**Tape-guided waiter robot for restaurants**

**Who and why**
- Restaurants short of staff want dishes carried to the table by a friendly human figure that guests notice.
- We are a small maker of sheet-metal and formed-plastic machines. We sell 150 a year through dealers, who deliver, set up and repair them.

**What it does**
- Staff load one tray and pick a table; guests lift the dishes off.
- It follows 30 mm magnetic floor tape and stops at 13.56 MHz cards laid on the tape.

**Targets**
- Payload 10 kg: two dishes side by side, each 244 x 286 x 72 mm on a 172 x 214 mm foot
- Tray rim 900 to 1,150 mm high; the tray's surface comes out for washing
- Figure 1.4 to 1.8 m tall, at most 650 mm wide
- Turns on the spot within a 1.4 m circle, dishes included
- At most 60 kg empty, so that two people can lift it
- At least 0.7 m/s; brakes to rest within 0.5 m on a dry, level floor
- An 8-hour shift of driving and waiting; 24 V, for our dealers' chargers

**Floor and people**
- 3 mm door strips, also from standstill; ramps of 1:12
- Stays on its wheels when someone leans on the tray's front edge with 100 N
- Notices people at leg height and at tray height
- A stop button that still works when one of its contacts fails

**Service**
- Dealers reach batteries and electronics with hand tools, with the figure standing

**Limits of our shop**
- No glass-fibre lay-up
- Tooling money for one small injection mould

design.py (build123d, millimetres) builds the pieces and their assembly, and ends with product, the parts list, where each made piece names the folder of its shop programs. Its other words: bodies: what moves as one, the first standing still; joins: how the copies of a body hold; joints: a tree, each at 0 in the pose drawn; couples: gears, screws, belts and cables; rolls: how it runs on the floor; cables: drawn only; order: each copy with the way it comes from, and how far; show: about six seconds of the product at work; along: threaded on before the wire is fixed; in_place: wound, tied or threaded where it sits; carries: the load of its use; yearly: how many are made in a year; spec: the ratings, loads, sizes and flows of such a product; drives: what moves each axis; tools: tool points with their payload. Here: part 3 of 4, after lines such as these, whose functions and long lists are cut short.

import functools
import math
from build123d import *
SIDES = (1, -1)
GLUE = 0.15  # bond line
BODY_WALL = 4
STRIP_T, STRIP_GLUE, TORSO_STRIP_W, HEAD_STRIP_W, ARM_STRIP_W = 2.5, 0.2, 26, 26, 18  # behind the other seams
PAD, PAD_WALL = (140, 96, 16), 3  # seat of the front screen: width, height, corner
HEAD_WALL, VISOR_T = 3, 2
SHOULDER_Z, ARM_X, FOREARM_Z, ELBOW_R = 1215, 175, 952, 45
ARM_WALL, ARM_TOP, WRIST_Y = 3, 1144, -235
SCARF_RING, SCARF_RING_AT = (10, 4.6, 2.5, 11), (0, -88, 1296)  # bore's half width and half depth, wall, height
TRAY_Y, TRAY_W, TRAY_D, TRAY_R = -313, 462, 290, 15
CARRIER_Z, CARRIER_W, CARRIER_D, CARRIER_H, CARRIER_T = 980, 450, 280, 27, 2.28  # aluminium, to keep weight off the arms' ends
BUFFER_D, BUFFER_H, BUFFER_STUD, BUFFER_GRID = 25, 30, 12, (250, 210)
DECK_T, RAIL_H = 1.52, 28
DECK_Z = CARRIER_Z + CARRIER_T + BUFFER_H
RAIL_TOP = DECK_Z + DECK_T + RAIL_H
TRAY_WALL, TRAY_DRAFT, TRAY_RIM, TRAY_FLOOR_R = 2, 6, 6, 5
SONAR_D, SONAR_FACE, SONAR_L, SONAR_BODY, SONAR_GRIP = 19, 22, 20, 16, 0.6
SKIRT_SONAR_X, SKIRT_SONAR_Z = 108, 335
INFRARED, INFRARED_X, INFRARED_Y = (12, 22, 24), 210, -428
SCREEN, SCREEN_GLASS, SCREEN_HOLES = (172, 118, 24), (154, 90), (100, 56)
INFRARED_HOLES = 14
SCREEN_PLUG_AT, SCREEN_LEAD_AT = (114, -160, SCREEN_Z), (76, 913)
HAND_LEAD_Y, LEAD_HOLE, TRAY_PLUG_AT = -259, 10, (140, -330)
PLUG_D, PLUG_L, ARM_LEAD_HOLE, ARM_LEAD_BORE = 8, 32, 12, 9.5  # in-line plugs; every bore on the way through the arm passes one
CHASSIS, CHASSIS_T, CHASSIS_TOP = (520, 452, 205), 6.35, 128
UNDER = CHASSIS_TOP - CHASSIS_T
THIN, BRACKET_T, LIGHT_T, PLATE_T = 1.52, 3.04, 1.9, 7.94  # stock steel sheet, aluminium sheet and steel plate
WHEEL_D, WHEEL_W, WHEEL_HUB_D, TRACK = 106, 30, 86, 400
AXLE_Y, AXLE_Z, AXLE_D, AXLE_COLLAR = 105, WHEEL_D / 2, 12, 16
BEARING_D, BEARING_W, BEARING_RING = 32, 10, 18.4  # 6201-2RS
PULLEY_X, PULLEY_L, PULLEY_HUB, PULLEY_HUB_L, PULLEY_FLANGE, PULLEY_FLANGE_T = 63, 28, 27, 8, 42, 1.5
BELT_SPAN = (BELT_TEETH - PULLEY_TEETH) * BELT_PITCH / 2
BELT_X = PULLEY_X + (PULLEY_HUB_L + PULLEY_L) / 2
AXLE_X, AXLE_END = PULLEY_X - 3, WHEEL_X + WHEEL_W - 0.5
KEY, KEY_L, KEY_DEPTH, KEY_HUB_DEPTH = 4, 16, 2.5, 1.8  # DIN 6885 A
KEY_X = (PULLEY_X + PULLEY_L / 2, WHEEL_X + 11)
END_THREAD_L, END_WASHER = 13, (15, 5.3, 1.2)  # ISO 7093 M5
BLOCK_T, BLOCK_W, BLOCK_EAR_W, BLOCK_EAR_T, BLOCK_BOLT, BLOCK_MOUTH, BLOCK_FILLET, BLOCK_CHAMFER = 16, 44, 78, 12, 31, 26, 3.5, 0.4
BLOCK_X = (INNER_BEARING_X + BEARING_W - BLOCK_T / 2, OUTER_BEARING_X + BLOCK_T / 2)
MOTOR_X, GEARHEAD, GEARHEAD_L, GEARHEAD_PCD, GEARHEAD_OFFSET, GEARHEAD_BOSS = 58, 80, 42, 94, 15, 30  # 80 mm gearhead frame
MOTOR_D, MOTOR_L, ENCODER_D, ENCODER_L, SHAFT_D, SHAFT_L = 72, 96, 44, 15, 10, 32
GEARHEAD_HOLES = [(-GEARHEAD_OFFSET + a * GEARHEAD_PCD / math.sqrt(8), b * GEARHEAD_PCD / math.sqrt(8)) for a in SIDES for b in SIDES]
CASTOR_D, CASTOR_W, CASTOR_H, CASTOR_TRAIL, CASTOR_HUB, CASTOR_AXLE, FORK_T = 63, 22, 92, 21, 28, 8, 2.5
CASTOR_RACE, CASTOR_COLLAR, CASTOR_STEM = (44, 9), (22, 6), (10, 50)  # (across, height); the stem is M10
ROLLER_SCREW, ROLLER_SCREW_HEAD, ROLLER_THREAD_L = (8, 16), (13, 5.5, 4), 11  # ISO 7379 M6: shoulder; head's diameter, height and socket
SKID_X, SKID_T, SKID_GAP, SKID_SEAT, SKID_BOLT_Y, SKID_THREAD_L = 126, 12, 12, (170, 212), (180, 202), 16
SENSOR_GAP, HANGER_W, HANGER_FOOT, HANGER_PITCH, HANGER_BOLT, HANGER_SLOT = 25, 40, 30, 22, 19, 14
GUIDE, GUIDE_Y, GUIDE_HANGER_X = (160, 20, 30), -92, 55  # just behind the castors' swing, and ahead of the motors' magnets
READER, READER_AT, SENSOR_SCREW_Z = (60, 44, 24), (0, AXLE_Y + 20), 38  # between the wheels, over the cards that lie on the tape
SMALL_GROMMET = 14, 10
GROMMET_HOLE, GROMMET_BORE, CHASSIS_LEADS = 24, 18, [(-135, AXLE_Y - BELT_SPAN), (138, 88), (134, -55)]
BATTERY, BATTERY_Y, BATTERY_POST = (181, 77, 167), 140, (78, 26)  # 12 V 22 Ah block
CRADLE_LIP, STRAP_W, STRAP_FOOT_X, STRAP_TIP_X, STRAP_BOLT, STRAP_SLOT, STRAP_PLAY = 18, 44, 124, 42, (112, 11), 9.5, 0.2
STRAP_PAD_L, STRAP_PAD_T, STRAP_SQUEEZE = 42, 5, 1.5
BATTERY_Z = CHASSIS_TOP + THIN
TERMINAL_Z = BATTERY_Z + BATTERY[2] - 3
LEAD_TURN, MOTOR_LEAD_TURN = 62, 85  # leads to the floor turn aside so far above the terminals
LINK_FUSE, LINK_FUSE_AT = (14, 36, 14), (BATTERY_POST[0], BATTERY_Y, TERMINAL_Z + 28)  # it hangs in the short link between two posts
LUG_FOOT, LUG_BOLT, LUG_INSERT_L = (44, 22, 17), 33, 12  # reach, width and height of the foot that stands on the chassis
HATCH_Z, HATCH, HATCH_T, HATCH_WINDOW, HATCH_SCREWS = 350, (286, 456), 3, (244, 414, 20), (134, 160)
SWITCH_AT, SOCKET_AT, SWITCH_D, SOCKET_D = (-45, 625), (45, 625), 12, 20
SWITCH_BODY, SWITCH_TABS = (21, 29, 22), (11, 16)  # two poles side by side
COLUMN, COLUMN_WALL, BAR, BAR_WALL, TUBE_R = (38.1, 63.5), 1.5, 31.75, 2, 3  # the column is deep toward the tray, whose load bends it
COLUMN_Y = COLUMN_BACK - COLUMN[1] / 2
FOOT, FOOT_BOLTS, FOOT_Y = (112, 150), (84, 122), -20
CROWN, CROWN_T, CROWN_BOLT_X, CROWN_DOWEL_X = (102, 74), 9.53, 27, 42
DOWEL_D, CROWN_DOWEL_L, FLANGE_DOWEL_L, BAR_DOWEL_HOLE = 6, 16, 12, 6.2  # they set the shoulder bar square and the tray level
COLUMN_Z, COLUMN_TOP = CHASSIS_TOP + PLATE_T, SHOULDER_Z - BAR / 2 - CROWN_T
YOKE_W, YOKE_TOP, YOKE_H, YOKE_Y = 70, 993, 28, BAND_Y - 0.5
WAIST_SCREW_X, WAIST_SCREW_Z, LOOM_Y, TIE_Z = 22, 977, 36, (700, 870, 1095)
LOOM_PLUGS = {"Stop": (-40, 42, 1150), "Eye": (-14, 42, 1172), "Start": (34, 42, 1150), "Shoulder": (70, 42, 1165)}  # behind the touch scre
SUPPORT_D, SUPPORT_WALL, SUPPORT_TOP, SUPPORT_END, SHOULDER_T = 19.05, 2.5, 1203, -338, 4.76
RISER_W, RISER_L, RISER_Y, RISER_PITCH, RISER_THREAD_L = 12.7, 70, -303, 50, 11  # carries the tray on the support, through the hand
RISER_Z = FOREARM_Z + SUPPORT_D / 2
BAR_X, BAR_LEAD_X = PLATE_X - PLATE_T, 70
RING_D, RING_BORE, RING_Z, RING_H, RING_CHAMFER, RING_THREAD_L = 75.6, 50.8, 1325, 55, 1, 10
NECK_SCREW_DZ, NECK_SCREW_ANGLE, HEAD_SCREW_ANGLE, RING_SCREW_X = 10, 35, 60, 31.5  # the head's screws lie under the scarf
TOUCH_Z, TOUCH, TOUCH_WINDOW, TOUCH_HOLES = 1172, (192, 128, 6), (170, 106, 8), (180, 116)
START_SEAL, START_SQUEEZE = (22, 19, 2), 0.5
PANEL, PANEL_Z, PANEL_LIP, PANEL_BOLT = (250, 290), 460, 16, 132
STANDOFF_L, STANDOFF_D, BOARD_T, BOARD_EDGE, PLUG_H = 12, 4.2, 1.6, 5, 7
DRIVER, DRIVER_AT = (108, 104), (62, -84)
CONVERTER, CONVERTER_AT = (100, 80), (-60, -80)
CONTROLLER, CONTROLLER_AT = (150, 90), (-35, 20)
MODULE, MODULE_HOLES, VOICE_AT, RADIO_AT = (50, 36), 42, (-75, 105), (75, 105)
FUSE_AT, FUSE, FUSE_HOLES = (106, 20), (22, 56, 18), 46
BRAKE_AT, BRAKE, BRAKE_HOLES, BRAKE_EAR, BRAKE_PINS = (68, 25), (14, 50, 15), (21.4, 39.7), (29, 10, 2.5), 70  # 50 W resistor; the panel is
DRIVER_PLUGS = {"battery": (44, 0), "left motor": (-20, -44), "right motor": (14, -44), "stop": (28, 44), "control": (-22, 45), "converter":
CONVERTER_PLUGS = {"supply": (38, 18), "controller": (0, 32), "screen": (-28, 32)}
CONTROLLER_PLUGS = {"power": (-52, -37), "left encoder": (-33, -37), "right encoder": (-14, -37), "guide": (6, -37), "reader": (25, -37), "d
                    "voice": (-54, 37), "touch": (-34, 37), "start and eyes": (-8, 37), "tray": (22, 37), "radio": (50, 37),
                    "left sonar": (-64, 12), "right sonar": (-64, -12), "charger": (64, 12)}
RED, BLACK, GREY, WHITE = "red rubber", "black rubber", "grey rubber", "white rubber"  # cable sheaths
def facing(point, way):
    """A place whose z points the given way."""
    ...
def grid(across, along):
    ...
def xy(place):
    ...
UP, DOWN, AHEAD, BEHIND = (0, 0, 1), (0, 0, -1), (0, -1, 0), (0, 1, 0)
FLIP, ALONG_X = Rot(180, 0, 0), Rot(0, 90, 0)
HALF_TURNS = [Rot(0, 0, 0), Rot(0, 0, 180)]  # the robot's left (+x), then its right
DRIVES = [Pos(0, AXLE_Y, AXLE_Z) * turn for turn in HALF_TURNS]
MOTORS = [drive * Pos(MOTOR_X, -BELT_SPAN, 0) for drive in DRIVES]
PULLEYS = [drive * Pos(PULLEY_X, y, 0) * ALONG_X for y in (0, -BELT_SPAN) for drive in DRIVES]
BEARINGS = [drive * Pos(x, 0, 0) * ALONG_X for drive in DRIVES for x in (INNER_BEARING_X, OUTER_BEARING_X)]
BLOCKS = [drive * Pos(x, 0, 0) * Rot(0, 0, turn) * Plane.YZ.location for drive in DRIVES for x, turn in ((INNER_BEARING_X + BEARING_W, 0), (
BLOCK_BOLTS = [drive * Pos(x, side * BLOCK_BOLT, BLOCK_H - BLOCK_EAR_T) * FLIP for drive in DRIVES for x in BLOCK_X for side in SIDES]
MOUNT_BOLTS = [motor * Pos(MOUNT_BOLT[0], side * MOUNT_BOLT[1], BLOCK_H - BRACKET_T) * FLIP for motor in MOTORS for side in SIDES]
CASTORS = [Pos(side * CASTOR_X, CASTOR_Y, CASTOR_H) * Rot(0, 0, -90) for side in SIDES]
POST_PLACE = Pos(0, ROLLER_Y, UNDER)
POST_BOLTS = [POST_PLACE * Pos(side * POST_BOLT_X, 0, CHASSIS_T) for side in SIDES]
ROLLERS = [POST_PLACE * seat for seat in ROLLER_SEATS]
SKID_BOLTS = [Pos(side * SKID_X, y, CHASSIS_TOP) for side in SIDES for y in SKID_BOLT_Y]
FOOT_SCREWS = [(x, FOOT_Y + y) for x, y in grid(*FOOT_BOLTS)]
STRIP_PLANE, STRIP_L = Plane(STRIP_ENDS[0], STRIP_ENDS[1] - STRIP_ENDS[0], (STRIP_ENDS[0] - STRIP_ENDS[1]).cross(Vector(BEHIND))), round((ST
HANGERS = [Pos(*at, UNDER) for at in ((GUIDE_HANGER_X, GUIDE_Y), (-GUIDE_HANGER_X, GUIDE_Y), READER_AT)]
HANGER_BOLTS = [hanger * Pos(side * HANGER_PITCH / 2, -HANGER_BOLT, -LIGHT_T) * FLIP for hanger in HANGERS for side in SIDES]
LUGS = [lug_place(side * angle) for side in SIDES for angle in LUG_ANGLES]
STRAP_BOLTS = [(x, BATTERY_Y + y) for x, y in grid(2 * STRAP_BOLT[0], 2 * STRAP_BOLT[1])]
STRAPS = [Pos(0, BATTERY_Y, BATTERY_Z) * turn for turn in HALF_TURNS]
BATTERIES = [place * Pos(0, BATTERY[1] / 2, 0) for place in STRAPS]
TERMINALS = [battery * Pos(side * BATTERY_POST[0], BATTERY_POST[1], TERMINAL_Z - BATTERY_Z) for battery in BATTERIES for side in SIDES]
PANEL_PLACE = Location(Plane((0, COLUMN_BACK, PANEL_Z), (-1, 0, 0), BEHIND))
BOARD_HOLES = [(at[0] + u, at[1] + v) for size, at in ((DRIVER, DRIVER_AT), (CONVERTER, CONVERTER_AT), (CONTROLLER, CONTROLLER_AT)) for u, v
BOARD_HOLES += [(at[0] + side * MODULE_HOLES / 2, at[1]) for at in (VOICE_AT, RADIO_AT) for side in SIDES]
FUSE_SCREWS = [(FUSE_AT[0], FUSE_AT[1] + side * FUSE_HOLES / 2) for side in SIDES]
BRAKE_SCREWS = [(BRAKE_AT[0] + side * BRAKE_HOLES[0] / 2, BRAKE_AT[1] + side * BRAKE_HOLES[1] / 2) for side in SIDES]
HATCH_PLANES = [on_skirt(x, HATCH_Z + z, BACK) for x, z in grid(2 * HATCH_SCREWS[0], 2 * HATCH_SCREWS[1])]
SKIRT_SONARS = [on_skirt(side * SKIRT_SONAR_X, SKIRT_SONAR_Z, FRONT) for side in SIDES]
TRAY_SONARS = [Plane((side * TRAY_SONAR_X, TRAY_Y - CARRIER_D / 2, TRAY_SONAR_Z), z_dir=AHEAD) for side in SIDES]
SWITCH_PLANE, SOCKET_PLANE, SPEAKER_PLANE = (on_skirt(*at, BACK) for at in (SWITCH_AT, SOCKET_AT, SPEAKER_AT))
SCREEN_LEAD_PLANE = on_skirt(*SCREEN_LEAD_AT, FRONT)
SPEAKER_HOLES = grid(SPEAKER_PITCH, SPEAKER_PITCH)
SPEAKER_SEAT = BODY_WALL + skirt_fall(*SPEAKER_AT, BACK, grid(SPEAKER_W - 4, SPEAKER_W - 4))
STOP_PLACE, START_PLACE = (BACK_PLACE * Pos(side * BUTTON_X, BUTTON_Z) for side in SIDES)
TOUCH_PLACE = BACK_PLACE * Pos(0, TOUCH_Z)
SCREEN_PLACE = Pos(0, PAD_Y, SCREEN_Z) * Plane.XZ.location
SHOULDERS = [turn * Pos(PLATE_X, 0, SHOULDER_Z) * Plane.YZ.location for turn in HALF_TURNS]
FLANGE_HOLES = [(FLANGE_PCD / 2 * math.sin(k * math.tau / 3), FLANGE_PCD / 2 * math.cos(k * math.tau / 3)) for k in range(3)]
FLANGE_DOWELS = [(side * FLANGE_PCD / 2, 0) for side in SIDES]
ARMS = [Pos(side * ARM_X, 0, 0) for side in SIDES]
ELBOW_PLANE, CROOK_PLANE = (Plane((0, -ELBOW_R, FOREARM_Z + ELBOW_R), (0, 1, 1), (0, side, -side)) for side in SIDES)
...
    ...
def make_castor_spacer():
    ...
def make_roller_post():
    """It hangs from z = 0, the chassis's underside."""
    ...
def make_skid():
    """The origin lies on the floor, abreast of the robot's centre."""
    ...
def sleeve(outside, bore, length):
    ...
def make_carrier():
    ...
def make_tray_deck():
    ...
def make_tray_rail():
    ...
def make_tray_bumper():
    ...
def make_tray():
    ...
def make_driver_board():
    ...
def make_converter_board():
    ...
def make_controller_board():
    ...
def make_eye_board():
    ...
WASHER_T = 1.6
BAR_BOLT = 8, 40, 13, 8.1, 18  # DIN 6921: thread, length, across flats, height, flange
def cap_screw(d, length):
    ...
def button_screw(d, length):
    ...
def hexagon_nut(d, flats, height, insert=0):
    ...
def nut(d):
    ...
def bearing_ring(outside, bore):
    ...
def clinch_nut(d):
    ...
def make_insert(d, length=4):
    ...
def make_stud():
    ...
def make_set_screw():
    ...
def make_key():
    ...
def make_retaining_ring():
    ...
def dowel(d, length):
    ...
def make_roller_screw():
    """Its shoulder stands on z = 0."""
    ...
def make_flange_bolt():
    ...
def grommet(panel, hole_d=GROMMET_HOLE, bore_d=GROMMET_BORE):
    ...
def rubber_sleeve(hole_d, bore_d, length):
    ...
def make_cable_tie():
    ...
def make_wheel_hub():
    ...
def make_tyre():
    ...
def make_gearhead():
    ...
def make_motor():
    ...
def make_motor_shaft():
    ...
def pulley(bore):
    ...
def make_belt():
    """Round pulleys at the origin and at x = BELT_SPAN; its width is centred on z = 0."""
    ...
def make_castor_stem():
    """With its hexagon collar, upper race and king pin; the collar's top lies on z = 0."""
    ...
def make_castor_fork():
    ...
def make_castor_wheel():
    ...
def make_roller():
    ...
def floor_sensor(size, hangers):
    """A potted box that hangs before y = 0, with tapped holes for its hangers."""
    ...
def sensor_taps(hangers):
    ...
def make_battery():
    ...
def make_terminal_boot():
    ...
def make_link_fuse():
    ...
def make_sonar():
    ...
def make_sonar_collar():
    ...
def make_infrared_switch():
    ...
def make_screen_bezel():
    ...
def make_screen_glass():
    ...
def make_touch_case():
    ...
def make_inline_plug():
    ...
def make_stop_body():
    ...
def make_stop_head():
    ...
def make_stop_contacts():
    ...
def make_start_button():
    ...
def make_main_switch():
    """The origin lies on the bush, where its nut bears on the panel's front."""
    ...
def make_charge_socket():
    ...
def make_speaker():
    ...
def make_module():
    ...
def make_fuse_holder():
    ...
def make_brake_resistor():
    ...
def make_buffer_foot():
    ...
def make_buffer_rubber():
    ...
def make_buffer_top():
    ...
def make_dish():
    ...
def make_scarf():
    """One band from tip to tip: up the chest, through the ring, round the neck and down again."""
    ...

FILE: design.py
def make_scarf_ring():
    half_width, half_depth, wall, height = SCARF_RING
    with BuildPart() as ring:
        with BuildSketch():
            SlotOverall(2 * (half_width + wall), 2 * (half_depth + wall))
            SlotOverall(2 * half_width, 2 * half_depth, mode=Mode.SUBTRACT)
        extrude(amount=height / 2, both=True)
        fillet(ring.faces().filter_by(Axis.Z).edges(), 1)
    return ring.part


# ======== Wiring

def cable(d, finish, *corners):
    """A lead along straight runs between the corners, each bent to more than three diameters."""
    corners = [Vector(corner) for corner in corners]
    ways = [(b - a).normalized() for a, b in zip(corners, corners[1:])]
    points = [(corners[0], ways[0])]
    for corner, into, out in zip(corners[1:], ways, ways[1:]):
        leg = 3.3 * d * math.tan(math.radians(into.get_angle(out)) / 2)
        points += [(corner - into * leg, into), (corner + out * leg, out)]
    points.append((corners[-1], ways[-1]))
    return {"d": d, "finish": finish, "through": [["base", [round(v, 2) for v in point], [round(v, 4) for v in way]] for point, way in points]}


def out_of(place, *heights):
    return [(place * Pos(0, 0, height)).position for height in heights]


def plug(board_at, plug_at, rise):
    """From a board's socket straight out, to so far over the panel."""
    return out_of(on_panel((board_at[0] + plug_at[0], board_at[1] + plug_at[1]), 0), STANDOFF_L + BOARD_T + PLUG_H, rise)


def driver(name, rise=44):
    return plug(DRIVER_AT, DRIVER_PLUGS[name], rise)


def converter(name, rise=44):
    return plug(CONVERTER_AT, CONVERTER_PLUGS[name], rise)


def controller(name, rise=44):
    return plug(CONTROLLER_AT, CONTROLLER_PLUGS[name], rise)


def loom(start, k, top):
    """From the panel up the column, as the kth of five leads, through the ties and the waist bracket's grommet."""
    x, y = 5.5 * math.cos(k * math.tau / 5), LOOM_Y + 5.5 * math.sin(k * math.tau / 5)
    return [*start, (start[-1].X, start[-1].Y, PANEL_Z + PANEL[1] / 2), (x, y, TIE_Z[0] - 25), (x, y, top)]


def to_floor(start, k, offset, bottom, aside=0, turn=LEAD_TURN):
    """From the panel down through the chassis's kth grommet."""
    x, y = CHASSIS_LEADS[k][0] + aside, CHASSIS_LEADS[k][1] + offset
    return [*start, (start[-1].X, start[-1].Y, TERMINAL_Z + turn), (x + math.copysign(15, x), start[-1].Y, TERMINAL_Z + 35), (x, y, CHASSIS_TOP + 50), (x, y, bottom)]


def wiring():
    post = {(k // 2, SIDES[k % 2]): terminal.position for k, terminal in enumerate(TERMINALS)}
    over = {key: Vector(point.X, point.Y, LINK_FUSE_AT[2]) for key, point in post.items()}
    fuse_in, fuse_out = (out_of(on_panel((FUSE_AT[0], FUSE_AT[1] + side * 14), LIGHT_T), FUSE[2], 46) for side in (-1, 1))
    brake_in, brake_out, switch_in, switch_out = (out_of(SWITCH_PLANE.location * Pos(*at, -SWITCH_SEAT), -SWITCH_BODY[2], -50) for at in grid(*SWITCH_TABS))
    upper_tag, lower_tag = (out_of(on_panel((BRAKE_AT[0], BRAKE_AT[1] + side * (BRAKE_PINS / 2 - 2)), LIGHT_T), BRAKE[2] / 2, 40) for side in SIDES)
    brake, brake_return = (plug(DRIVER_AT, (DRIVER_PLUGS["brake"][0], DRIVER_PLUGS["brake"][1] + side * 7.9), rise) for side, rise in ((-1, 70), (1, 42)))
    socket = [out_of(SOCKET_PLANE.location * Pos(4.5 * math.cos(k * math.tau / 3), 4.5 * math.sin(k * math.tau / 3)), -18, -48) for k in range(3)]
    plus, minus = (plug(DRIVER_AT, (DRIVER_PLUGS["battery"][0], DRIVER_PLUGS["battery"][1] + side * 3.6), 58) for side in SIDES)
    leads = [*[cable(3, RED, post[key], over[key], Vector(LINK_FUSE_AT) + (0, side * LINK_FUSE[1] / 2, 0)) for key, side in (((0, 1), 1), ((1, -1), -1))],
             cable(3, RED, post[1, 1], over[1, 1], (over[1, 1].X, over[1, 1].Y + 16, fuse_in[1].Z - 60), *fuse_in[::-1]),
             cable(3, RED, *fuse_out, *switch_in[::-1]),
             cable(3, RED, *switch_out, *plus[::-1]),
             cable(3, BLACK, post[0, -1], over[0, -1], *minus[::-1]),
             cable(2.8, RED, *brake, *brake_in[::-1]), cable(2.8, RED, *brake_out, *upper_tag[::-1]), cable(2.8, BLACK, *lower_tag, *brake_return[::-1]),
             cable(2.8, RED, *socket[0], fuse_out[1] + Vector(12, 6, 0), fuse_out[0] + Vector(5, 0, 0)),
             cable(2.8, BLACK, *socket[1], over[0, -1] + Vector(2.6, 0, 30), post[0, -1] + Vector(2.6, 0, 0)),
             cable(2, GREY, *socket[2], *controller("charger", 60)[::-1]),
             cable(4, BLACK, *driver("converter"), *converter("supply")[::-1]),
             cable(4, BLACK, *converter("controller"), *controller("power")[::-1]),
             cable(4, GREY, *driver("control"), *controller("driver")[::-1])]
    for k, name in enumerate(("left", "right")):
        tail, cap = (out_of(MOTORS[k] * ALONG_X * Pos(-GEARHEAD_OFFSET - rise, 0), -GEARHEAD_L - length)[0] for rise, length in ((28, MOTOR_L), (0, MOTOR_L + ENCODER_L)))
        beside, high = SIDES[k] * -24, tail.Z + 4  # they come to the motor's tail over the axle
        leads += [cable(5, BLACK, *to_floor(driver(name + " motor", 50), k, 5, high, turn=MOTOR_LEAD_TURN), (tail.X + beside, tail.Y, high), tail),
                  cable(4, GREY, *to_floor(controller(name + " encoder", 64), k, -5, cap.Z + 17), (cap.X + beside * 0.7, cap.Y, cap.Z + 17), cap + Vector(0, 0, 17))]
    reader, aisle = (READER_AT[0], READER_AT[1] - READER[1] / 2), (AXLE_Y + BLOCK_EAR_W / 2 - 7, 92)
    leads += [cable(4, GREY, *to_floor(controller("guide", 72), 2, 0, SENSOR_SCREW_Z), (GUIDE[0] / 2, GUIDE_Y - GUIDE[1] / 2, SENSOR_SCREW_Z)),
              cable(4, GREY, *to_floor(controller("reader", 80), 1, 0, aisle[1], -5), (BLOCK_X[0] + 14, *aisle), (READER[0], *aisle), (*reader, aisle[1]), (*reader, SENSOR_GAP + READER[2]))]
    for plane, name, side in zip(SKIRT_SONARS, ("left sonar", "right sonar"), SIDES):
        start, beside = controller(name, 54), side * (PANEL[0] / 2 + 16)
        leads.append(cable(3, BLACK, *start, (beside, start[1].Y, start[1].Z), (beside, -60, SKIRT_SONAR_Z + 30), *out_of(plane.location, -SONAR_L - 30, -SONAR_L)))
    voice, radio = (out_of(on_panel((at[0], at[1] - 6)), BOARD_T + 5, 32) for at in (VOICE_AT, RADIO_AT))
    sound = out_of(on_panel((VOICE_AT[0], VOICE_AT[1] + 6)), BOARD_T + 5, 32)
    leads.append(cable(4, GREY, *controller("radio"), *radio[::-1]))
    for sheath, aside in ((RED, Vector(-2.5, 0, 0)), (BLACK, Vector(2.5, 0, 0))):
        leads += [cable(1.8, sheath, *[point + aside for point in (*controller("voice"), *voice[::-1])]),
                  cable(1.8, sheath, *[point + aside for point in (*sound, *out_of(SPEAKER_PLANE.location, -SPEAKER_SEAT - 60, -SPEAKER_SEAT - 35))])]
    leads.append(cable(1.5, GREY, *controller("voice"), *voice[::-1]))
    start, (x, y, z) = converter("screen", 88), SCREEN_PLUG_AT
    leads += [cable(4, WHITE, *start, (start[1].X, start[1].Y, TIE_Z[0]), (SCREEN_LEAD_AT[0], 0, TIE_Z[1]), *out_of(SCREEN_LEAD_PLANE.location, -30, 30), (x, y, z + 50), (x, y, z + 16)),
              cable(4, WHITE, (x, y, z - 16), (x, y, z - 36), (SCREEN[0] / 2, y, z - 36))]
    stop, start = (STOP_PLACE * Pos(0, 19, -38)).position, out_of(START_PLACE, -46, -33)
    touch, level, bore = out_of(TOUCH_PLACE * Pos(0, -36), -42, -22), CARRIER_Z + 16, SUPPORT_D / 2 - SUPPORT_WALL - 3
    upper, lower = ({name: out_of(Pos(*at), way * PLUG_L / 2, way * (PLUG_L / 2 + 20)) for name, at in LOOM_PLUGS.items()} for way in SIDES)
    leads += [cable(4, BLACK, *loom(driver("stop", 96), 3, upper["Stop"][1].Z), *upper["Stop"][::-1]), cable(4, BLACK, *lower["Stop"], stop + Vector(0, 0, 14), stop),
              cable(3, GREY, *loom(controller("start and eyes"), 0, upper["Start"][1].Z), *upper["Start"][::-1]), cable(3, GREY, *lower["Start"], *start),
              cable(4, GREY, *loom(controller("touch", 50), 1, touch[0].Z), (touch[1].X + 2, *tuple(touch[1])[1:])),
              cable(2.5, BLACK, *loom(controller("start and eyes", 48), 2, TIE_Z[2] + 18), *lower["Eye"][::-1]),
              cable(4, GREY, *loom(controller("tray", 56), 4, TIE_Z[2] + 20), *lower["Shoulder"][::-1])]
    for eye in EYES:  # both leads are crimped in the one plug
        socket, x = out_of(eye, -30, STANDOFF_L - PLUG_H), math.copysign(4, eye.position.X)
        leads.append(cable(2.5, BLACK, *upper["Eye"], (x, LOOM_Y, SHOULDER_Z + 40), (x, 17, RING_Z - 15), (x, 17, RING_TOP + 20), *socket))
    leads.append(cable(4, GREY, upper["Shoulder"][0], (BAR_LEAD_X, LOOM_PLUGS["Shoulder"][1], SHOULDER_Z), (BAR_LEAD_X, 0, SHOULDER_Z),
                       (ARM_X + 1, 0, SHOULDER_Z), (ARM_X, 0, SUPPORT_TOP - 60),
                       *[(ARM_X, ELBOW_R * (math.cos(a) - 1), FOREARM_Z + ELBOW_R * (1 - math.sin(a))) for a in (k * math.pi / 8 for k in range(5))],
                       (ARM_X, HAND_LEAD_Y + 60, FOREARM_Z - bore), (ARM_X, HAND_LEAD_Y, FOREARM_Z - bore), (ARM_X, HAND_LEAD_Y, level),
                       (TRAY_PLUG_AT[0], HAND_LEAD_Y - 20, level), (TRAY_PLUG_AT[0], TRAY_PLUG_AT[1] + 16, level)))
    fork = [(TRAY_PLUG_AT[0], TRAY_PLUG_AT[1] - run, level) for run in (16, 30)]
    for side, plane in zip(SIDES, TRAY_SONARS):
        leads += [cable(2.5, BLACK, *fork, (plane.origin.X, fork[1][1] - 20, level), *out_of(plane.location, -SONAR_L - 16, -SONAR_L)),
                  cable(2.5, BLACK, *fork, (side * INFRARED_X, fork[1][1] - 14, level), (side * INFRARED_X, INFRARED_Y, level), (side * INFRARED_X, INFRARED_Y, CARRIER_Z))]
    return leads


# ======== The robot

if __name__ == "__main__":
    washer, standoff, glass = sleeve(12, 6.4, WASHER_T), sleeve(STANDOFF_D, 3, STANDOFF_L), make_screen_glass()
    inner_ring, outer_ring, end_washer = bearing_ring(BEARING_RING, AXLE_D), bearing_ring(BEARING_D, BEARING_RING + 0.6), sleeve(*END_WASHER)
    axle, key, guard, block, retaining_ring, set_screw = make_axle(), make_key(), make_hair_guard(), make_bearing_block(), make_retaining_ring(), make_set_screw()
    hub, tyre, belt, axle_pulley, motor_pulley = make_wheel_hub(), make_tyre(), make_belt(), pulley(AXLE_D), pulley(SHAFT_D)

    bracket, gearhead, motor, shaft = make_motor_bracket(), make_gearhead(), make_motor(), make_motor_shaft()
    stem, fork, castor_wheel, castor_spacer, riser = make_castor_stem(), make_castor_fork(), make_castor_wheel(), make_castor_spacer(), make_tray_riser()
    roller, roller_screw, skid, hanger, boot = make_roller(), make_roller_screw(), make_skid(), make_sensor_hanger(), make_terminal_boot()
    floor_grommet, battery, lug, sonar, tie, module = grommet(CHASSIS_T), make_battery(), make_skirt_lug(), make_sonar(), make_cable_tie(), make_module()
    flange, plate, support, arm_plug, cap = make_shoulder_flange(), make_shoulder_plate(), make_arm_support(), make_arm_plug(), make_shoulder_cap()
    shell_a, shell_b, ear, eye_board, small_insert, insert = make_arm_shell_a(), make_arm_shell_b(), make_ear_cap(), make_eye_board(), make_insert(3), make_insert(4)
    buffer_foot, buffer_rubber, buffer_top, stud = make_buffer_foot(), make_buffer_rubber(), make_buffer_top(), make_stud()
    infrared, dish, inline_plug, lug_insert = make_infrared_switch(), make_dish(), make_inline_plug(), make_insert(6, LUG_INSERT_L)
    strap, pad, clip, sonar_collar = make_battery_strap(), make_strap_pad(), make_cap_clip(), make_sonar_collar()
    panel_sleeve, bar_sleeve, bar_bolt = make_panel_sleeve(), make_bar_sleeve(), make_flange_bolt()
    bar_dowel, shoulder_dowel = dowel(DOWEL_D, CROWN_DOWEL_L), dowel(DOWEL_D, FLANGE_DOWEL_L)
    skirt_strip, flank_strip, shoulder_strip, head_strip = make_skirt_strip(), make_flank_strip(), make_shoulder_strip(), make_head_strip()
    crook_strip, elbow_strip = make_crook_strip(), make_elbow_strip()
    floor, board_top = CARRIER_Z + CARRIER_T, STANDOFF_L + BOARD_T
    assembly = Compound(children=[
        Pos(0, 0, UNDER) * make_chassis(),  # Chassis-1
        *[Pos(*at, UNDER) * floor_grommet for at in CHASSIS_LEADS],  # Chassis grommet
        *[drive * Pos(AXLE_X, 0, 0) * ALONG_X * axle for drive in DRIVES],  # Axle
        *[drive * Pos(x, 0, KEY_DEPTH - AXLE_D / 2) * FLIP * key for drive in DRIVES for x in KEY_X],  # Key
        *[place * inner_ring for place in BEARINGS],  # Bearing inner ring
        *[place * outer_ring for place in BEARINGS],  # Bearing outer ring
        *[place * block for place in BLOCKS],  # Bearing block
        *[place * cap_screw(6, 18) for place in BLOCK_BOLTS],  # Block screw
        *[place * guard for place in GUARDS],  # Hair guard
        *[place * axle_pulley for place in PULLEYS[:2]],  # Axle pulley
        *[place * retaining_ring for place in PULLEYS[:2]],  # Retaining ring
        *[place * hub for place in WHEELS],  # Wheel hub
        *[place * tyre for place in WHEELS],  # Tyre
        *[place * Pos(0, 0, WHEEL_W) * end_washer for place in WHEELS],  # End washer
        *[place * Pos(0, 0, WHEEL_W + END_WASHER[2]) * cap_screw(5, 12) for place in WHEELS],  # End screw
        *[place * bracket for place in MOTORS],  # Motor bracket
        *[place * washer for place in MOUNT_BOLTS],  # Bracket washer
        *[place * Pos(0, 0, WASHER_T) * cap_screw(6, 12) for place in MOUNT_BOLTS],  # Bracket screw
        *[place * ALONG_X * gearhead for place in MOTORS],  # Gearhead
        *[place * ALONG_X * motor for place in MOTORS],  # Motor
        *[place * ALONG_X * shaft for place in MOTORS],  # Motor shaft
        *[place * ALONG_X * Pos(*at, BRACKET_T) * cap_screw(5, 12) for place in MOTORS for at in GEARHEAD_HOLES],  # Gearhead screw
        *[place * motor_pulley for place in PULLEYS[2:]],  # Motor pulley
        *[place * set_screw for place in SET_SCREWS],  # Set screw
        *[drive * Pos(BELT_X, -BELT_SPAN, 0) * Plane.YZ.location * belt for drive in DRIVES],  # Belt
        *[place * castor_spacer for place in CASTORS],  # Castor spacer
        *[place * stem for place in CASTORS],  # Castor stem
        *[place * fork for place in CASTORS],  # Castor fork
        *[place * castor_wheel for place in CASTORS],  # Castor wheel
        *[Pos(*xy(place), CHASSIS_TOP) * nut(10) for place in CASTORS],  # Castor nut
        POST_PLACE * make_roller_post(),  # Roller post-1
        *[place * cap_screw(8, 25) for place in POST_BOLTS],  # Post screw
        *[place * roller for place in ROLLERS],  # Roller
        *[place * roller_screw for place in ROLLERS],  # Roller screw
        *[Pos(side * SKID_X, 0, 0) * skid for side in SIDES],  # Skid
        *[place * cap_screw(6, 20) for place in SKID_BOLTS],  # Skid screw
        *[place * hanger for place in HANGERS],  # Sensor hanger
        *[place * button_screw(5, 8) for place in HANGER_BOLTS],  # Hanger screw
        Pos(0, GUIDE_Y, SENSOR_GAP) * floor_sensor(GUIDE, (GUIDE_HANGER_X, -GUIDE_HANGER_X)),  # Guide sensor-1
        Pos(*READER_AT, SENSOR_GAP) * floor_sensor(READER, (0,)),  # Card reader-1
        *[place * facing((side * HANGER_PITCH / 2, LIGHT_T, SENSOR_SCREW_Z - UNDER), BEHIND) * button_screw(4, 8) for place in HANGERS for side in SIDES],  # Sensor screw
        Pos(0, BATTERY_Y, CHASSIS_TOP) * make_battery_cradle(),  # Battery cradle-1
        *[place * battery for place in BATTERIES],  # Battery
        *[place * Pos(STRAP_TIP_X + STRAP_PAD_L / 2 + 1, 0, BATTERY[2] - STRAP_SQUEEZE) * pad for place in STRAPS],  # Strap pad
        *[place * strap for place in STRAPS],  # Battery strap
        *[Pos(*at, BATTERY_Z + BRACKET_T) * cap_screw(5, 10) for at in STRAP_BOLTS],  # Strap screw
        *[place * boot for place in TERMINALS],  # Terminal boot
        Pos(*LINK_FUSE_AT) * make_link_fuse(),  # Link fuse-1
        Pos(0, FOOT_Y, CHASSIS_TOP) * make_column_foot(),  # Column foot-1
        Pos(0, COLUMN_Y, COLUMN_Z) * make_column(),  # Column-1
        Pos(0, 0, YOKE_TOP) * make_waist_bracket(),  # Waist bracket-1
        *[place * Pos(0, 0, YOKE_Y - BRACKET_T - abs(place.position.Y)) * FLIP * clinch_nut(5) for place in WAIST_SCREWS],  # Waist nut
        Pos(0, 0, COLUMN_TOP) * make_column_head(),  # Column head-1
        *[Pos(side * CROWN_DOWEL_X, 0, COLUMN_TOP) * bar_dowel for side in SIDES],  # Bar dowel
        *[Pos(*at, UNDER) * FLIP * button_screw(8, 25) for at in FOOT_SCREWS],  # Foot screw
        *[Pos(*at, COLUMN_Z) * nut(8) for at in FOOT_SCREWS],  # Foot nut
        Pos(0, LOOM_Y, YOKE_TOP - BRACKET_T) * grommet(BRACKET_T),  # Waist grommet-1
        *[Pos(0, 0, z) * tie for z in TIE_Z],  # Cable tie
        Pos(*LOOM_PLUGS["Stop"]) * inline_plug,  # Stop plug-1
        Pos(*LOOM_PLUGS["Start"]) * inline_plug,  # Start plug-1
        Pos(*LOOM_PLUGS["Eye"]) * inline_plug,  # Eye plug-1
        Pos(*LOOM_PLUGS["Shoulder"]) * inline_plug,  # Shoulder plug-1
        PANEL_PLACE * make_panel(),  # Panel-1
        *[place * Pos(0, 0, -COLUMN[1]) * panel_sleeve for place in PANEL_BOLTS],  # Panel sleeve
        *[place * Pos(0, 0, LIGHT_T) * cap_screw(5, 80) for place in PANEL_BOLTS],  # Panel screw
        *[place * Pos(0, 0, -COLUMN[1]) * FLIP * end_washer for place in PANEL_BOLTS],  # Panel washer
        *[place * Pos(0, 0, -COLUMN[1] - END_WASHER[2]) * FLIP * nut(5) for place in PANEL_BOLTS],  # Panel nut
        *[on_panel(at, 0) * standoff for at in BOARD_HOLES],  # Standoff
        on_panel(DRIVER_AT) * make_driver_board(),  # Driver board-1
        on_panel(CONVERTER_AT) * make_converter_board(),  # Converter board-1
        on_panel(CONTROLLER_AT) * make_controller_board(),  # Controller board-1
        on_panel(VOICE_AT) * module,  # Voice module-1
        on_panel(RADIO_AT) * module,  # Radio module-1
        *[on_panel(at, board_top) * button_screw(3, 6) for at in BOARD_HOLES],  # Board screw
        on_panel(FUSE_AT, LIGHT_T) * make_fuse_holder(),  # Fuse holder-1
        *[on_panel(at, LIGHT_T + 3) * button_screw(3, 10) for at in FUSE_SCREWS],  # Fuse screw
        *[on_panel(at, 0) * FLIP * nut(3) for at in FUSE_SCREWS],  # Fuse nut
        on_panel(BRAKE_AT, LIGHT_T) * make_brake_resistor(),  # Brake resistor-1
        *[on_panel(at, LIGHT_T + BRAKE_EAR[2]) * button_screw(3, 10) for at in BRAKE_SCREWS],  # Resistor screw
        *[on_panel(at, 0) * FLIP * nut(3) for at in BRAKE_SCREWS],  # Resistor nut
        Location() * make_skirt_front(),  # Skirt front-1
        Location() * make_skirt_back(),  # Skirt back-1
        *[turn * STRIP_PLANE.location * skirt_strip for turn in HALF_TURNS],  # Skirt strip
        *[place * lug for place in LUGS],  # Skirt lug
        *[place * Pos(-LUG_BOLT, 0) * FLIP * lug_insert for place in LUGS],  # Lug insert
        *[place * washer for place in LUG_SCREWS],  # Lug washer
        *[place * Pos(0, 0, WASHER_T) * cap_screw(6, 18) for place in LUG_SCREWS],  # Lug screw
        *[place * button_screw(5, 16) for place in WAIST_SCREWS],  # Waist screw
        *[plane.location * sonar for plane in SKIRT_SONARS + TRAY_SONARS],  # Ultrasonic sensor
        *[plane.location * sonar_collar for plane in SKIRT_SONARS + TRAY_SONARS],  # Sensor collar
        Location() * make_screen_seat(),  # Screen seat-1
        SCREEN_PLACE * make_screen_bezel(),  # Screen bezel-1
        SCREEN_PLACE * Pos(0, 0, SCREEN[2] - 3) * glass,  # Screen glass-1
        *[SCREEN_PLACE * Pos(*at, -PAD_WALL) * FLIP * button_screw(3, 10) for at in grid(*SCREEN_HOLES)],  # Screen screw
        Pos(*SCREEN_PLUG_AT) * inline_plug,  # Screen plug-1
        SWITCH_PLANE.location * make_main_switch(),  # Main switch-1
        SWITCH_PLANE.location * hexagon_nut(SWITCH_D, 15, 2.5),  # Switch nut-1
        SOCKET_PLANE.location * make_charge_socket(),  # Charge socket-1
        SOCKET_PLANE.location * Pos(0, 0, -SOCKET_SEAT) * FLIP * hexagon_nut(SOCKET_D, 26, 3),  # Socket nut-1
        SPEAKER_PLANE.location * Pos(0, 0, -SPEAKER_SEAT) * make_speaker(),  # Speaker-1
        *[place * button_screw(3, 12) for place in SPEAKER_SCREWS],  # Speaker screw
        *[SPEAKER_PLANE.location * Pos(*at, -SPEAKER_SEAT - 2) * FLIP * nut(3) for at in SPEAKER_HOLES],  # Speaker nut
        *[plane.location * insert for plane in HATCH_PLANES],  # Hatch insert
        Location() * make_hatch(),  # Hatch-1
        *[plane.offset(GLUE + HATCH_T).location * button_screw(4, 8) for plane in HATCH_PLANES],  # Hatch screw
        Location() * make_torso_front(),  # Torso front-1
        Location() * make_torso_back(),  # Torso back-1
        *[turn * flank_strip for turn in HALF_TURNS],  # Flank strip
        *[turn * shoulder_strip for turn in HALF_TURNS],  # Shoulder strip
        Location() * make_waist_band(),  # Waist band-1
        *[TOUCH_PLACE * Pos(*at) * small_insert for at in grid(*TOUCH_HOLES)],  # Touch screen insert
        TOUCH_PLACE * make_touch_case(),  # Touch screen case-1
        TOUCH_PLACE * Pos(0, 0, TOUCH[2] - 3) * glass,  # Touch screen glass-1
        *[TOUCH_PLACE * Pos(*at, TOUCH[2]) * button_screw(3, 10) for at in grid(*TOUCH_HOLES)],  # Touch screen screw
        STOP_PLACE * make_stop_body(),  # Stop button body-1
        STOP_PLACE * make_stop_head(),  # Stop button head-1
        STOP_PLACE * Pos(0, 0, -BODY_WALL) * FLIP * sleeve(29, 22, 6),  # Stop button nut-1
        STOP_PLACE * make_stop_contacts(),  # Stop button contacts-1
        START_PLACE * Pos(0, 0, START_SEAL[2] - START_SQUEEZE) * make_start_button(),  # Start button-1
        START_PLACE * Pos(0, 0, -START_SQUEEZE) * sleeve(*START_SEAL),  # Start button seal-1
        START_PLACE * Pos(0, 0, -BODY_WALL) * FLIP * hexagon_nut(19, 22, 3),  # Start button nut-1
        Pos(0, 0, SHOULDER_Z) * make_shoulder_bar(),  # Shoulder bar-1
        *[place * flange for place in SHOULDERS],  # Shoulder flange
        Pos(BAR_LEAD_X, BAR / 2 - BAR_WALL, SHOULDER_Z) * facing((0, 0, 0), BEHIND) * grommet(BAR_WALL, *SMALL_GROMMET),  # Bar grommet-1
        *[place * FLIP * bar_sleeve for place in BAR_BOLTS],  # Bar sleeve
        *[place * bar_bolt for place in BAR_BOLTS],  # Bar screw
        *[place * Pos(*at, SHOULDER_T - FLANGE_DOWEL_L) * shoulder_dowel for place in SHOULDERS for at in FLANGE_DOWELS],  # Shoulder dowel
        *[place * plate for place in SHOULDERS],  # Shoulder plate
        *[place * Pos(*at, SHOULDER_T) * cap_screw(6, 12) for place in SHOULDERS for at in FLANGE_HOLES],  # Shoulder screw
        SHOULDERS[0] * Pos(0, 0, -PLATE_T) * grommet(PLATE_T + SHOULDER_T, *SMALL_GROMMET),  # Shoulder grommet-1
        *[place * support for place in ARMS],  # Arm support
        *[place * Pos(0, RISER_Y, RISER_Z) * riser for place in ARMS],  # Tray riser
        Pos(ARM_X, 0, SUPPORT_TOP) * rubber_sleeve(SUPPORT_D - 2 * SUPPORT_WALL, SMALL_GROMMET[1], 10),  # Support sleeve-1
        *[place * Pos(0, 0, ARM_TOP) * arm_plug for place in ARMS],  # Arm plug
        *[place * shell_a for place in ARMS],  # Arm shell A
        *[place * shell_b for place in ARMS],  # Arm shell B
        *[place * CROOK_PLANE.location * crook_strip for place in ARMS],  # Crook strip
        *[place * ELBOW_PLANE.location * elbow_strip for place in ARMS],  # Elbow strip
        *[turn * cap for turn in HALF_TURNS],  # Shoulder cap
        *[turn * clip for turn in HALF_TURNS],  # Cap clip
        Pos(ARM_X, WRIST_Y, FOREARM_Z) * make_left_hand(),  # Left hand-1
        Pos(-ARM_X, WRIST_Y, FOREARM_Z) * make_right_hand(),  # Right hand-1
        Pos(ARM_X, HAND_LEAD_Y, floor) * rubber_sleeve(ARM_LEAD_HOLE, ARM_LEAD_BORE, 25),  # Lead sleeve-1
        Pos(0, TRAY_Y, CARRIER_Z) * make_carrier(),  # Carrier-1
        *[Pos(*at, floor) * washer for at in CARRIER_BOLTS],  # Carrier washer
        *[Pos(*at, floor + WASHER_T) * cap_screw(6, 12) for at in CARRIER_BOLTS],  # Carrier screw
        *[Pos(side * INFRARED_X, INFRARED_Y, CARRIER_Z) * infrared for side in SIDES],  # Infrared switch
        *[Pos(*at, floor) * button_screw(3, 6) for at in INFRARED_SCREWS],  # Infrared screw
        Pos(*TRAY_PLUG_AT, CARRIER_Z + 16) * Rot(90, 0, 0) * inline_plug,  # Tray plug-1
        *[Pos(*at, floor) * buffer_foot for at in BUFFERS],  # Buffer foot
        *[Pos(*at, floor) * buffer_rubber for at in BUFFERS],  # Buffer rubber
        *[Pos(*at, floor) * buffer_top for at in BUFFERS],  # Buffer top
        *[Pos(*at, CARRIER_Z) * FLIP * nut(6) for at in BUFFERS],  # Buffer nut
        Pos(0, TRAY_Y, DECK_Z) * make_tray_deck(),  # Tray deck-1
        *[Pos(*at, DECK_Z + DECK_T) * FLIP * stud for at in BUFFERS],  # Deck stud
        Pos(0, TRAY_Y, DECK_Z + DECK_T) * make_tray_rail(),  # Tray rail-1
        Pos(0, TRAY_Y, DECK_Z) * make_tray_bumper(),  # Tray bumper-1
        Pos(0, TRAY_Y, RAIL_TOP + TRAY_WALL) * make_tray(),  # Tray-1
        *[place * dish for place in DISHES],  # Dish
        Location() * make_collar(),  # Collar-1
        Pos(0, 0, RING_Z) * make_neck_ring(),  # Neck ring-1
        *[place * button_screw(4, 12) for place in RING_SCREWS],  # Neck screw
        Pos(0, 0, RING_TOP) * make_eye_bracket(),  # Eye bracket-1
        *[Pos(side * RING_SCREW_X, 0, RING_TOP + LIGHT_T) * button_screw(4, 10) for side in SIDES],  # Eye bracket screw
        *[place * standoff for place in EYE_POSTS],  # Eye standoff
        *[place * Pos(0, 0, STANDOFF_L) * eye_board for place in EYES],  # Eye board
        *[place * Pos(0, 0, board_top) * button_screw(3, 6) for place in EYE_POSTS],  # Eye screw
        Location() * make_head_front(),  # Head front-1
        Location() * make_head_back(),  # Head back-1
        *[turn * head_strip for turn in HALF_TURNS],  # Head strip
        *[place * Pos(0, 0, -HEAD_WALL - STRIP_GLUE) * small_insert for place in HEAD_LOCK_SCREWS],  # Head insert
        *[place * Pos(0, 0, 0.1) * button_screw(3, 8) for place in HEAD_LOCK_SCREWS],  # Head screw
        Location() * make_visor(),  # Visor-1
        *[turn * ear for turn in HALF_TURNS],  # Ear cap
        Location() * make_scarf(),  # Scarf-1
        Pos(*SCARF_RING_AT) * make_scarf_ring(),  # Scarf ring-1
    ])


# ======== Product

def copies(name, *numbers):
    """Names of copies: the given numbers, or all of a range."""
    return [f"{name}-{n}" for part in numbers for n in (part if isinstance(part, range) else [part])]


def every(name, count):
    return copies(name, range(1, count + 1))


def share(name, k, count):
    """The copies that belong to the kth side, which has so many."""
    return copies(name, range((k - 1) * count + 1, k * count + 1))


def made(name, material, finish, **more):
    return {name: {"folder": name.lower().replace(" ", "_"), "material": material, "finish": finish, **more}}


def bought(name, what, material, finish, grams, **more):
    return {name: {"bought": what, "material": material, "finish": finish, "grams": grams, **more}}


def thread(d, start, end, male=False, pitch=None):
    return {"male": male, "d": d, "pitch": pitch or {3: 0.5, 4: 0.7, 5: 0.8, 6: 1, 8: 1.25, 10: 1.5}[d], "from": list(start), "to": list(end)}


def along_z(d, start, end, male=False, pitch=None, at=(0, 0)):
    return thread(d, (*at, start), (*at, end), male, pitch)


def put(names, way=UP, travel=60, **more):
    return {"put": [names] if isinstance(names, str) else names, "from": [round(v, 4) for v in way], "travel": travel, **more}


def axis_of(place):
    return tuple(Plane(place).z_dir)


def hinge(name, on, at, axis):
    return {"name": name, "type": "hinge", "on": on, "moves": name, "at": list(at), "axis": list(axis)}


def castor_joints(name, place):
    axle = place * Pos(-CASTOR_TRAIL, 0, CASTOR_D / 2 - CASTOR_H)
    return [hinge(name + " fork", "base", place.position, UP), hinge(name + " wheel", name + " fork", axle.position, (1, 0, 0))]


def drive_steps(k, name):
    out, inward = (SIDES[k - 1], 0, 0), (-SIDES[k - 1], 0, 0)
    inner, outer = 2 * k - 1, 2 * k
    return [{"group": name + " axle", "steps": [
                {"put": [f"Axle-{k}"]},
                put([f"Bearing inner ring-{inner}", f"Bearing outer ring-{inner}"], inward, 70), put([f"Bearing inner ring-{outer}", f"Bearing outer ring-{outer}"], out, 70),
                put(f"Bearing block-{inner}", inward, 70), put(f"Bearing block-{outer}", out, 70), put(f"Hair guard-{inner}", inward), put(f"Hair guard-{outer}", out),
                put(share("Key", k, 2), DOWN, 20), put(f"Axle pulley-{k}", inward), put(f"Set screw-{k}", axis_of(SET_SCREWS[k - 1]), 30), put(f"Retaining ring-{k}", inward, 20),
                put([f"Wheel hub-{k}", f"Tyre-{k}"], out), put(f"End washer-{k}", out, 20), put(f"End screw-{k}", out, 30)]},
            {"group": name + " gearmotor", "steps": [
                {"put": [f"Motor bracket-{k}"]}, put([f"Gearhead-{k}", f"Motor-{k}", f"Motor shaft-{k}"], inward), put(share("Gearhead screw", k, 4), out),
                put(f"Motor pulley-{k}", out), put(f"Set screw-{k + 2}", axis_of(SET_SCREWS[k + 1]), 30)]},
            put(f"@{name} axle", DOWN, 130), put(share("Block screw", k, 4), DOWN, 130),
            put(f"@{name} gearmotor", DOWN, 130),
            {"put": [f"Belt-{k}"], "in_place": "threaded"},  # endless: with the motor slid toward the axle, it is hooked over each pulley's free end in turn
            put(share("Bracket washer", k, 2), DOWN, 130), put(share("Bracket screw", k, 2), DOWN, 130)]


def arm_steps(k, name):
    out = (SIDES[k - 1], 0, 0)
    return [{"group": name + " arm", "steps": [
                {"put": [f"Arm support-{k}"]}, put(f"Shoulder plate-{k}", (-out[0], 0, 0), 20), put(f"Tray riser-{k}", UP, 20), put(f"Arm plug-{k}", AHEAD),
                *([put("Support sleeve-1", UP, 20)] if name == "left" else []),
                put(f"Arm shell A-{k}", (1, 0, 0)), put([f"Crook strip-{k}", f"Elbow strip-{k}"], (-1, 0, 0)), put(f"Arm shell B-{k}", (-1, 0, 0)), put(name.title() + " hand-1", AHEAD, 150)]},
            put(f"@{name} arm", out, 120), put(share("Shoulder screw", k, 3), out), *([put("Shoulder grommet-1", out)] if name == "left" else []),
            {"group": name + " cap", "steps": [{"put": [f"Shoulder cap-{k}"]}, put(f"Cap clip-{k}", (-out[0], 0, 0), 100)]}, put(f"@{name} cap", out, 120)]


WHITE_PAINT, RED_PAINT, RED_PLASTIC, POWDER = "#f4f4f0 paint", "#d8141e paint", "#d8141e plastic", "dark grey paint"
ZINC, BLACK_PLASTIC = "zinc steel", "black plastic"
STEEL, SHEET, LIGHT_SHEET, ALUMINIUM = "mild steel S235", "steel DC01", "aluminium 5052-H32", "aluminium 6061-T6"
GEARMOTOR = "DC gear motor 24 V 40 W, 20:1 gearbox, 150 rpm, 80 mm frame, with Hall encoder"
WHEEL = "drive wheel 106 x 30, polyurethane on aluminium, bore 12, keyway"
CASTOR_UNIT = "swivel castor, threaded stem M10 x 50, 63 x 22 polyurethane, 60 kg"
STOP_UNIT, BUFFER_UNIT = "emergency stop button 22 mm for a 4 mm panel, 40 mm head, twist release, 2 NC", "rubber buffer mount 25 x 30 M6, stud 12 mm and tapped hole"
SONAR_UNIT = "sealed ultrasonic sensor 40 kHz 12 V, with a rubber push-fit collar for a 19 mm hole"
SCREEN_UNIT, TOUCH_UNIT = "7 inch advertising display 5 V 4 W", "7 inch RS-485 touch screen 12 V 4 W, panel mount"
# Screws in tapped metal go in with medium threadlocker; those next to ABS carry a nylon patch instead, and nuts a nylon insert
STANDARD = {"ISO4762 M5x10": ["Strap screw"], "ISO4762 M5x12": ["End screw", "Gearhead screw"], "ISO4762 M5x80": ["Panel screw"],
            "ISO4762 M6x12": ["Bracket screw", "Shoulder screw", "Carrier screw"], "ISO4762 M6x18": ["Block screw", "Lug screw"],
            "ISO4762 M6x20": ["Skid screw"], "ISO4762 M8x25": ["Post screw"],
            "ISO2338 6x16": ["Bar dowel"], "ISO2338 6x12": ["Shoulder dowel"], "ISO7380 M3x8": ["Head screw"],
            "ISO7380 M3x6": ["Board screw", "Eye screw", "Infrared screw"], "ISO7380 M3x10": ["Fuse screw", "Resistor screw", "Screen screw", "Touch screen screw"], "ISO7380 M3x12": ["Speaker screw"],
            "ISO7380 M4x8": ["Sensor screw", "Hatch screw"], "ISO7380 M4x10": ["Eye bracket screw"], "ISO7380 M4x12": ["Neck screw"], "ISO7380 M5x8": ["Hanger screw"],
            "ISO7380 M5x16": ["Waist screw"], "ISO7380 M8x25": ["Foot screw"], "ISO4026 M5x6": ["Set screw"],
            "ISO10511 M3": ["Fuse nut", "Resistor nut", "Speaker nut"], "ISO7040 M5": ["Panel nut"], "ISO7040 M6": ["Buffer nut"], "ISO7040 M8": ["Foot nut"], "ISO7040 M10": ["Castor nut"],
            "ISO7089 M6": ["Bracket washer", "Lug washer", "Carrier washer"], "CLINCH M5": ["Waist nut"], "INSERT M6x12": ["Lug insert"],
            "STANDOFF M3x12": ["Standoff", "Eye standoff"], "STUD M6x8": ["Deck stud"],
            "INSERT M3x4": ["Touch screen insert", "Head insert"], "INSERT M4x4": ["Hatch insert"], "BEARING 6201": ["Bearing inner ring", "Bearing outer ring"]}
NAMED_SIDES = ((1, "left"), (2, "right"))

product = {
    "name": "Restaurant waiter robot",
    "yearly": 150,
    "pieces": {
        **{name: entry for part in ("Skirt front", "Skirt back", "Hatch", "Torso front", "Torso back", "Head front", "Head back", "Arm shell A", "Arm shell B")
           for name, entry in made(part, "ABS", WHITE_PAINT).items()},
        **made("Visor", "acrylic", "#0a0c0e plastic"),  # smoked: it looks black, and the lit eyes shine through it
        **made("Tray", "PP", BLACK_PLASTIC),
        **made("Collar", "PA12", WHITE_PAINT, inside=RED_PAINT), **made("Ear cap", "PA12", RED_PAINT), **made("Shoulder cap", "ABS", RED_PLASTIC),
        **made("Screen seat", "ABS", WHITE_PAINT), **made("Left hand", "PETG", WHITE_PAINT), **made("Right hand", "PETG", WHITE_PAINT), **made("Arm plug", "ABS", "white plastic"),
        **{name: entry for part in ("Skirt strip", "Flank strip", "Shoulder strip", "Crook strip", "Elbow strip") for name, entry in made(part, "ABS", "white plastic").items()},
        **made("Head strip", "PETG", "white plastic"), **made("Waist band", "PETG", "white plastic"),
        **made("Castor spacer", ALUMINIUM, "aluminium"), **made("Roller post", ALUMINIUM, "aluminium"), **made("Skid", "acetal (POM)", BLACK_PLASTIC),
        **made("Chassis", STEEL, POWDER), **made("Motor bracket", STEEL, POWDER), **made("Skirt lug", "ABS", "white plastic"),
        **made("Battery cradle", SHEET, POWDER), **made("Battery strap", STEEL, POWDER), **made("Strap pad", "foam", "black rubber"),
        **made("Sensor hanger", LIGHT_SHEET, "aluminium"), **made("Panel", LIGHT_SHEET, "aluminium"), **made("Eye bracket", LIGHT_SHEET, "aluminium"),
        **{name: entry for part in ("Column", "Column foot", "Column head", "Waist bracket", "Shoulder bar", "Shoulder flange", "Shoulder plate", "Tray riser")
           for name, entry in made(part, STEEL, POWDER).items()},
        **made("Arm support", "structural steel S355", POWDER),
        **made("Neck ring", ALUMINIUM, "aluminium"), **made("Bearing block", ALUMINIUM, "aluminium"),
        **made("Hair guard", ALUMINIUM, "aluminium"), **made("Axle", "steel C45", "blackened steel"),
        **made("Cap clip", "ABS", "white plastic"), **made("Panel sleeve", ALUMINIUM, "aluminium"), **made("Bar sleeve", ALUMINIUM, "aluminium"),
        **made("Carrier", LIGHT_SHEET, "#dcdcd8 paint"), **made("Tray deck", "stainless steel 304", "stainless steel"), **made("Tray rail", "stainless steel 304", "stainless steel"),
        **made("Tray bumper", "rubber", "black rubber"),
        **{name: entry for part in ("Driver board", "Converter board", "Controller board", "Eye board") for name, entry in made(part, "FR4", "green plastic").items()},

        **{name: {"bought": what} for what, names in STANDARD.items() for name in names},
        **bought("Gearhead", GEARMOTOR, "aluminium", "aluminium", 750, threads=[along_z(5, 0, -12, at=at) for at in GEARHEAD_HOLES]),
        **bought("Motor", GEARMOTOR, "steel", "black paint", 1450), **bought("Motor shaft", GEARMOTOR, "steel", "steel", 33),
        **bought("Wheel hub", WHEEL, "aluminium", "aluminium", 230), **bought("Tyre", WHEEL, "polyurethane", "grey rubber", 105),
        **bought("Belt", "timing belt HTD 270-5M, 15 wide, endless, 54 teeth", "rubber", "black rubber", 14, flexible=True),
        **{name: entry for part, bore in (("Axle pulley", AXLE_D), ("Motor pulley", SHAFT_D)) for name, entry in bought(
            part, f"timing pulley HTD 5M, 24 teeth, 15 mm belt, bore {bore}, keyway", "aluminium", "aluminium", 59,
            threads=[thread(5, (0, -PULLEY_HUB / 2, PULLEY_HUB_L / 2), (0, -bore / 2, PULLEY_HUB_L / 2))]).items()},
        **bought("Key", "parallel key DIN6885 A 4 x 4 x 16, steel C45", "steel", "steel", 1.9),
        **bought("Retaining ring", "shaft circlip DIN 471 12 x 1, groove 11.5 x 1.1", "spring steel", "blackened steel", 0.6, flexible=True),
        **{name: entry for part in ("End washer", "Panel washer") for name, entry in bought(part, "large washer ISO 7093 M5, 15 x 1.2", "steel", ZINC, 1.4).items()},
        **bought("Castor stem", CASTOR_UNIT, "steel", ZINC, 88, threads=[along_z(CASTOR_STEM[0], 2, CASTOR_STEM[1], True)]),
        **bought("Castor fork", CASTOR_UNIT, "steel", ZINC, 150), **bought("Castor wheel", CASTOR_UNIT, "polyurethane", "grey rubber", 58),
        **bought("Roller", "anti-tip wheel 40 x 13, polyamide, hub 15.8, bore 8, 50 kg", "PA6", BLACK_PLASTIC, 16),
        **bought("Roller screw", "shoulder screw 8 x 16, M6, ISO 7379, 12.9", "alloy steel 12.9", "blackened steel", 13.5, threads=[along_z(6, -2.6, -ROLLER_THREAD_L, True)]),
        **bought("Bar screw", "hex flange bolt M8 x 40, class 8.8, zinc plated, DIN 6921", "steel", ZINC, 24.7, threads=[along_z(8, -18, -BAR_BOLT[1], True)]),
        **bought("Chassis grommet", "rubber grommet for a 24 mm hole, 24 x 18, 6.4 mm panel", "rubber", "black rubber", 3),
        **bought("Bar grommet", "rubber grommet for a 14 mm hole, 14 x 10, 2 mm panel", "rubber", "black rubber", 1),
        **bought("Shoulder grommet", "long rubber grommet for a 14 mm hole, 14 x 10, 13 mm wall", "rubber", "black rubber", 2),
        **bought("Lead sleeve", "rubber cable sleeve with a collar, for a 12 mm hole, 9.5 mm bore", "rubber", "black rubber", 1.8),
        **bought("Support sleeve", "rubber cable sleeve with a collar, for a 14 mm hole, 10 mm bore", "rubber", "black rubber", 1.5),
        **bought("Waist grommet", "rubber grommet for a 24 mm hole, 24 x 18, 3 mm panel", "rubber", "black rubber", 2.5),
        **bought("Cable tie", "cable tie 4.8 x 300, nylon, 220 N", "PA6", BLACK_PLASTIC, 1.6, flexible=True),
        **bought("Guide sensor", "magnetic tape guide sensor 12 V, 16 points, RS-485", "ABS", BLACK_PLASTIC, 160,
                 threads=[thread(4, at, (at[0], -9, at[2])) for at in sensor_taps((GUIDE_HANGER_X, -GUIDE_HANGER_X))]),
        **bought("Card reader", "floor card reader 13.56 MHz, 12 V, RS-485", "ABS", BLACK_PLASTIC, 90, threads=[thread(4, at, (at[0], -9, at[2])) for at in sensor_taps((0,))]),
        **bought("Battery", "sealed lead-acid battery 12 V 22 Ah, M5 terminals", "ABS", BLACK_PLASTIC, 6300),
        **bought("Fuse holder", "blade fuse holder with fuse 15 A 32 V", "PA6", BLACK_PLASTIC, 22), **bought("Link fuse", "in-line blade fuse holder with fuse 20 A 32 V", "PVC", BLACK_PLASTIC, 14),
        **bought("Brake resistor", "aluminium-housed wirewound resistor 2.2 ohm 50 W, chassis mount", "aluminium", "aluminium", 32),
        **bought("Terminal boot", "insulating boot for an M5 battery terminal", "rubber", "black rubber", 2.5),
        **bought("Voice module", "MP3 voice module 12 V with 3 W amplifier", "FR4", "blue plastic", 14), **bought("Radio module", "2.4 GHz serial radio module 5 V", "FR4", "blue plastic", 12),
        **bought("Ultrasonic sensor", SONAR_UNIT, "ABS", BLACK_PLASTIC, 11), **bought("Sensor collar", SONAR_UNIT, "rubber", "black rubber", 1),
        **bought("Infrared switch", "diffuse infrared proximity switch 12 V, adjustable to 1000 mm", "ABS", BLACK_PLASTIC, 12, threads=[along_z(3, 0, -7, at=(0, side * INFRARED_HOLES / 2)) for side in SIDES]),
        **bought("Screen bezel", SCREEN_UNIT, "ABS", "#b0b0b4 paint", 300, threads=[along_z(3, 0, 8, at=at) for at in grid(*SCREEN_HOLES)]),
        **bought("Screen glass", SCREEN_UNIT, "glass", "#14181c paint", 70),
        **bought("Touch screen case", TOUCH_UNIT, "ABS", BLACK_PLASTIC, 380), **bought("Touch screen glass", TOUCH_UNIT, "glass", "#14181c paint", 70),
        **{name: entry for part, poles in (("Screen", 4), ("Tray", 8), ("Stop", 4), ("Start", 3), ("Eye", 2), ("Shoulder", 6))
           for name, entry in bought(part + " plug", f"in-line plug and socket 8 mm, {poles} poles, keyed", "PVC", BLACK_PLASTIC, 4).items()},
        **bought("Main switch", "toggle switch M12, two poles, on-off, 20 A 24 V DC", "PA6", "steel", 30, threads=[along_z(SWITCH_D, -SWITCH_SEAT, 11 - SWITCH_SEAT, True, 0.75)]),
        **bought("Switch nut", "panel nut M12 x 0.75", "brass", "nickel", 2, threads=[along_z(SWITCH_D, 0, 2.5, pitch=0.75)]),
        **bought("Charge socket", "panel socket GX20, 3 poles with female contacts, 10 A", "zinc", "nickel", 20, threads=[along_z(SOCKET_D, 0, -18, True, 1)]),
        **bought("Socket nut", "panel nut M20 x 1", "brass", "nickel", 6, threads=[along_z(SOCKET_D, 0, 3, pitch=1)]),
        **bought("Speaker", "loudspeaker 66 mm square frame, 8 ohm 5 W", "steel", "black paint", 150),
        **bought("Stop button body", STOP_UNIT, "PA6", "yellow plastic", 14, threads=[along_z(22, -13, -0.5, True, 1.5)]), **bought("Stop button head", STOP_UNIT, "PA6", "red plastic", 14),
        **bought("Stop button nut", STOP_UNIT, "PA6", "grey plastic", 4, threads=[along_z(22, 0, 6, pitch=1.5)]), **bought("Stop button contacts", STOP_UNIT, "PA6", "grey plastic", 28),
        **bought("Start button", "push button 19 mm with a lit ring, 12 V", "stainless steel", "stainless steel", 22, threads=[along_z(19, 0, -16, True, 1)]),
        **bought("Start button seal", "flat seal 22 x 19 x 2, NBR", "rubber", "black rubber", 0.3),
        **bought("Start button nut", "panel nut M19 x 1", "brass", "nickel", 4, threads=[along_z(19, 0, 3, pitch=1)]),
        **bought("Buffer foot", BUFFER_UNIT, "steel", ZINC, 10, threads=[along_z(6, 0, -BUFFER_STUD, True)]), **bought("Buffer rubber", BUFFER_UNIT, "rubber", "black rubber", 14),
        **bought("Buffer top", BUFFER_UNIT, "steel", ZINC, 9, threads=[along_z(6, BUFFER_H, BUFFER_H - 8)]),
        **bought("Dish", "melamine serving dish 286 x 244", "melamine", "white plastic", 480, prop=True),
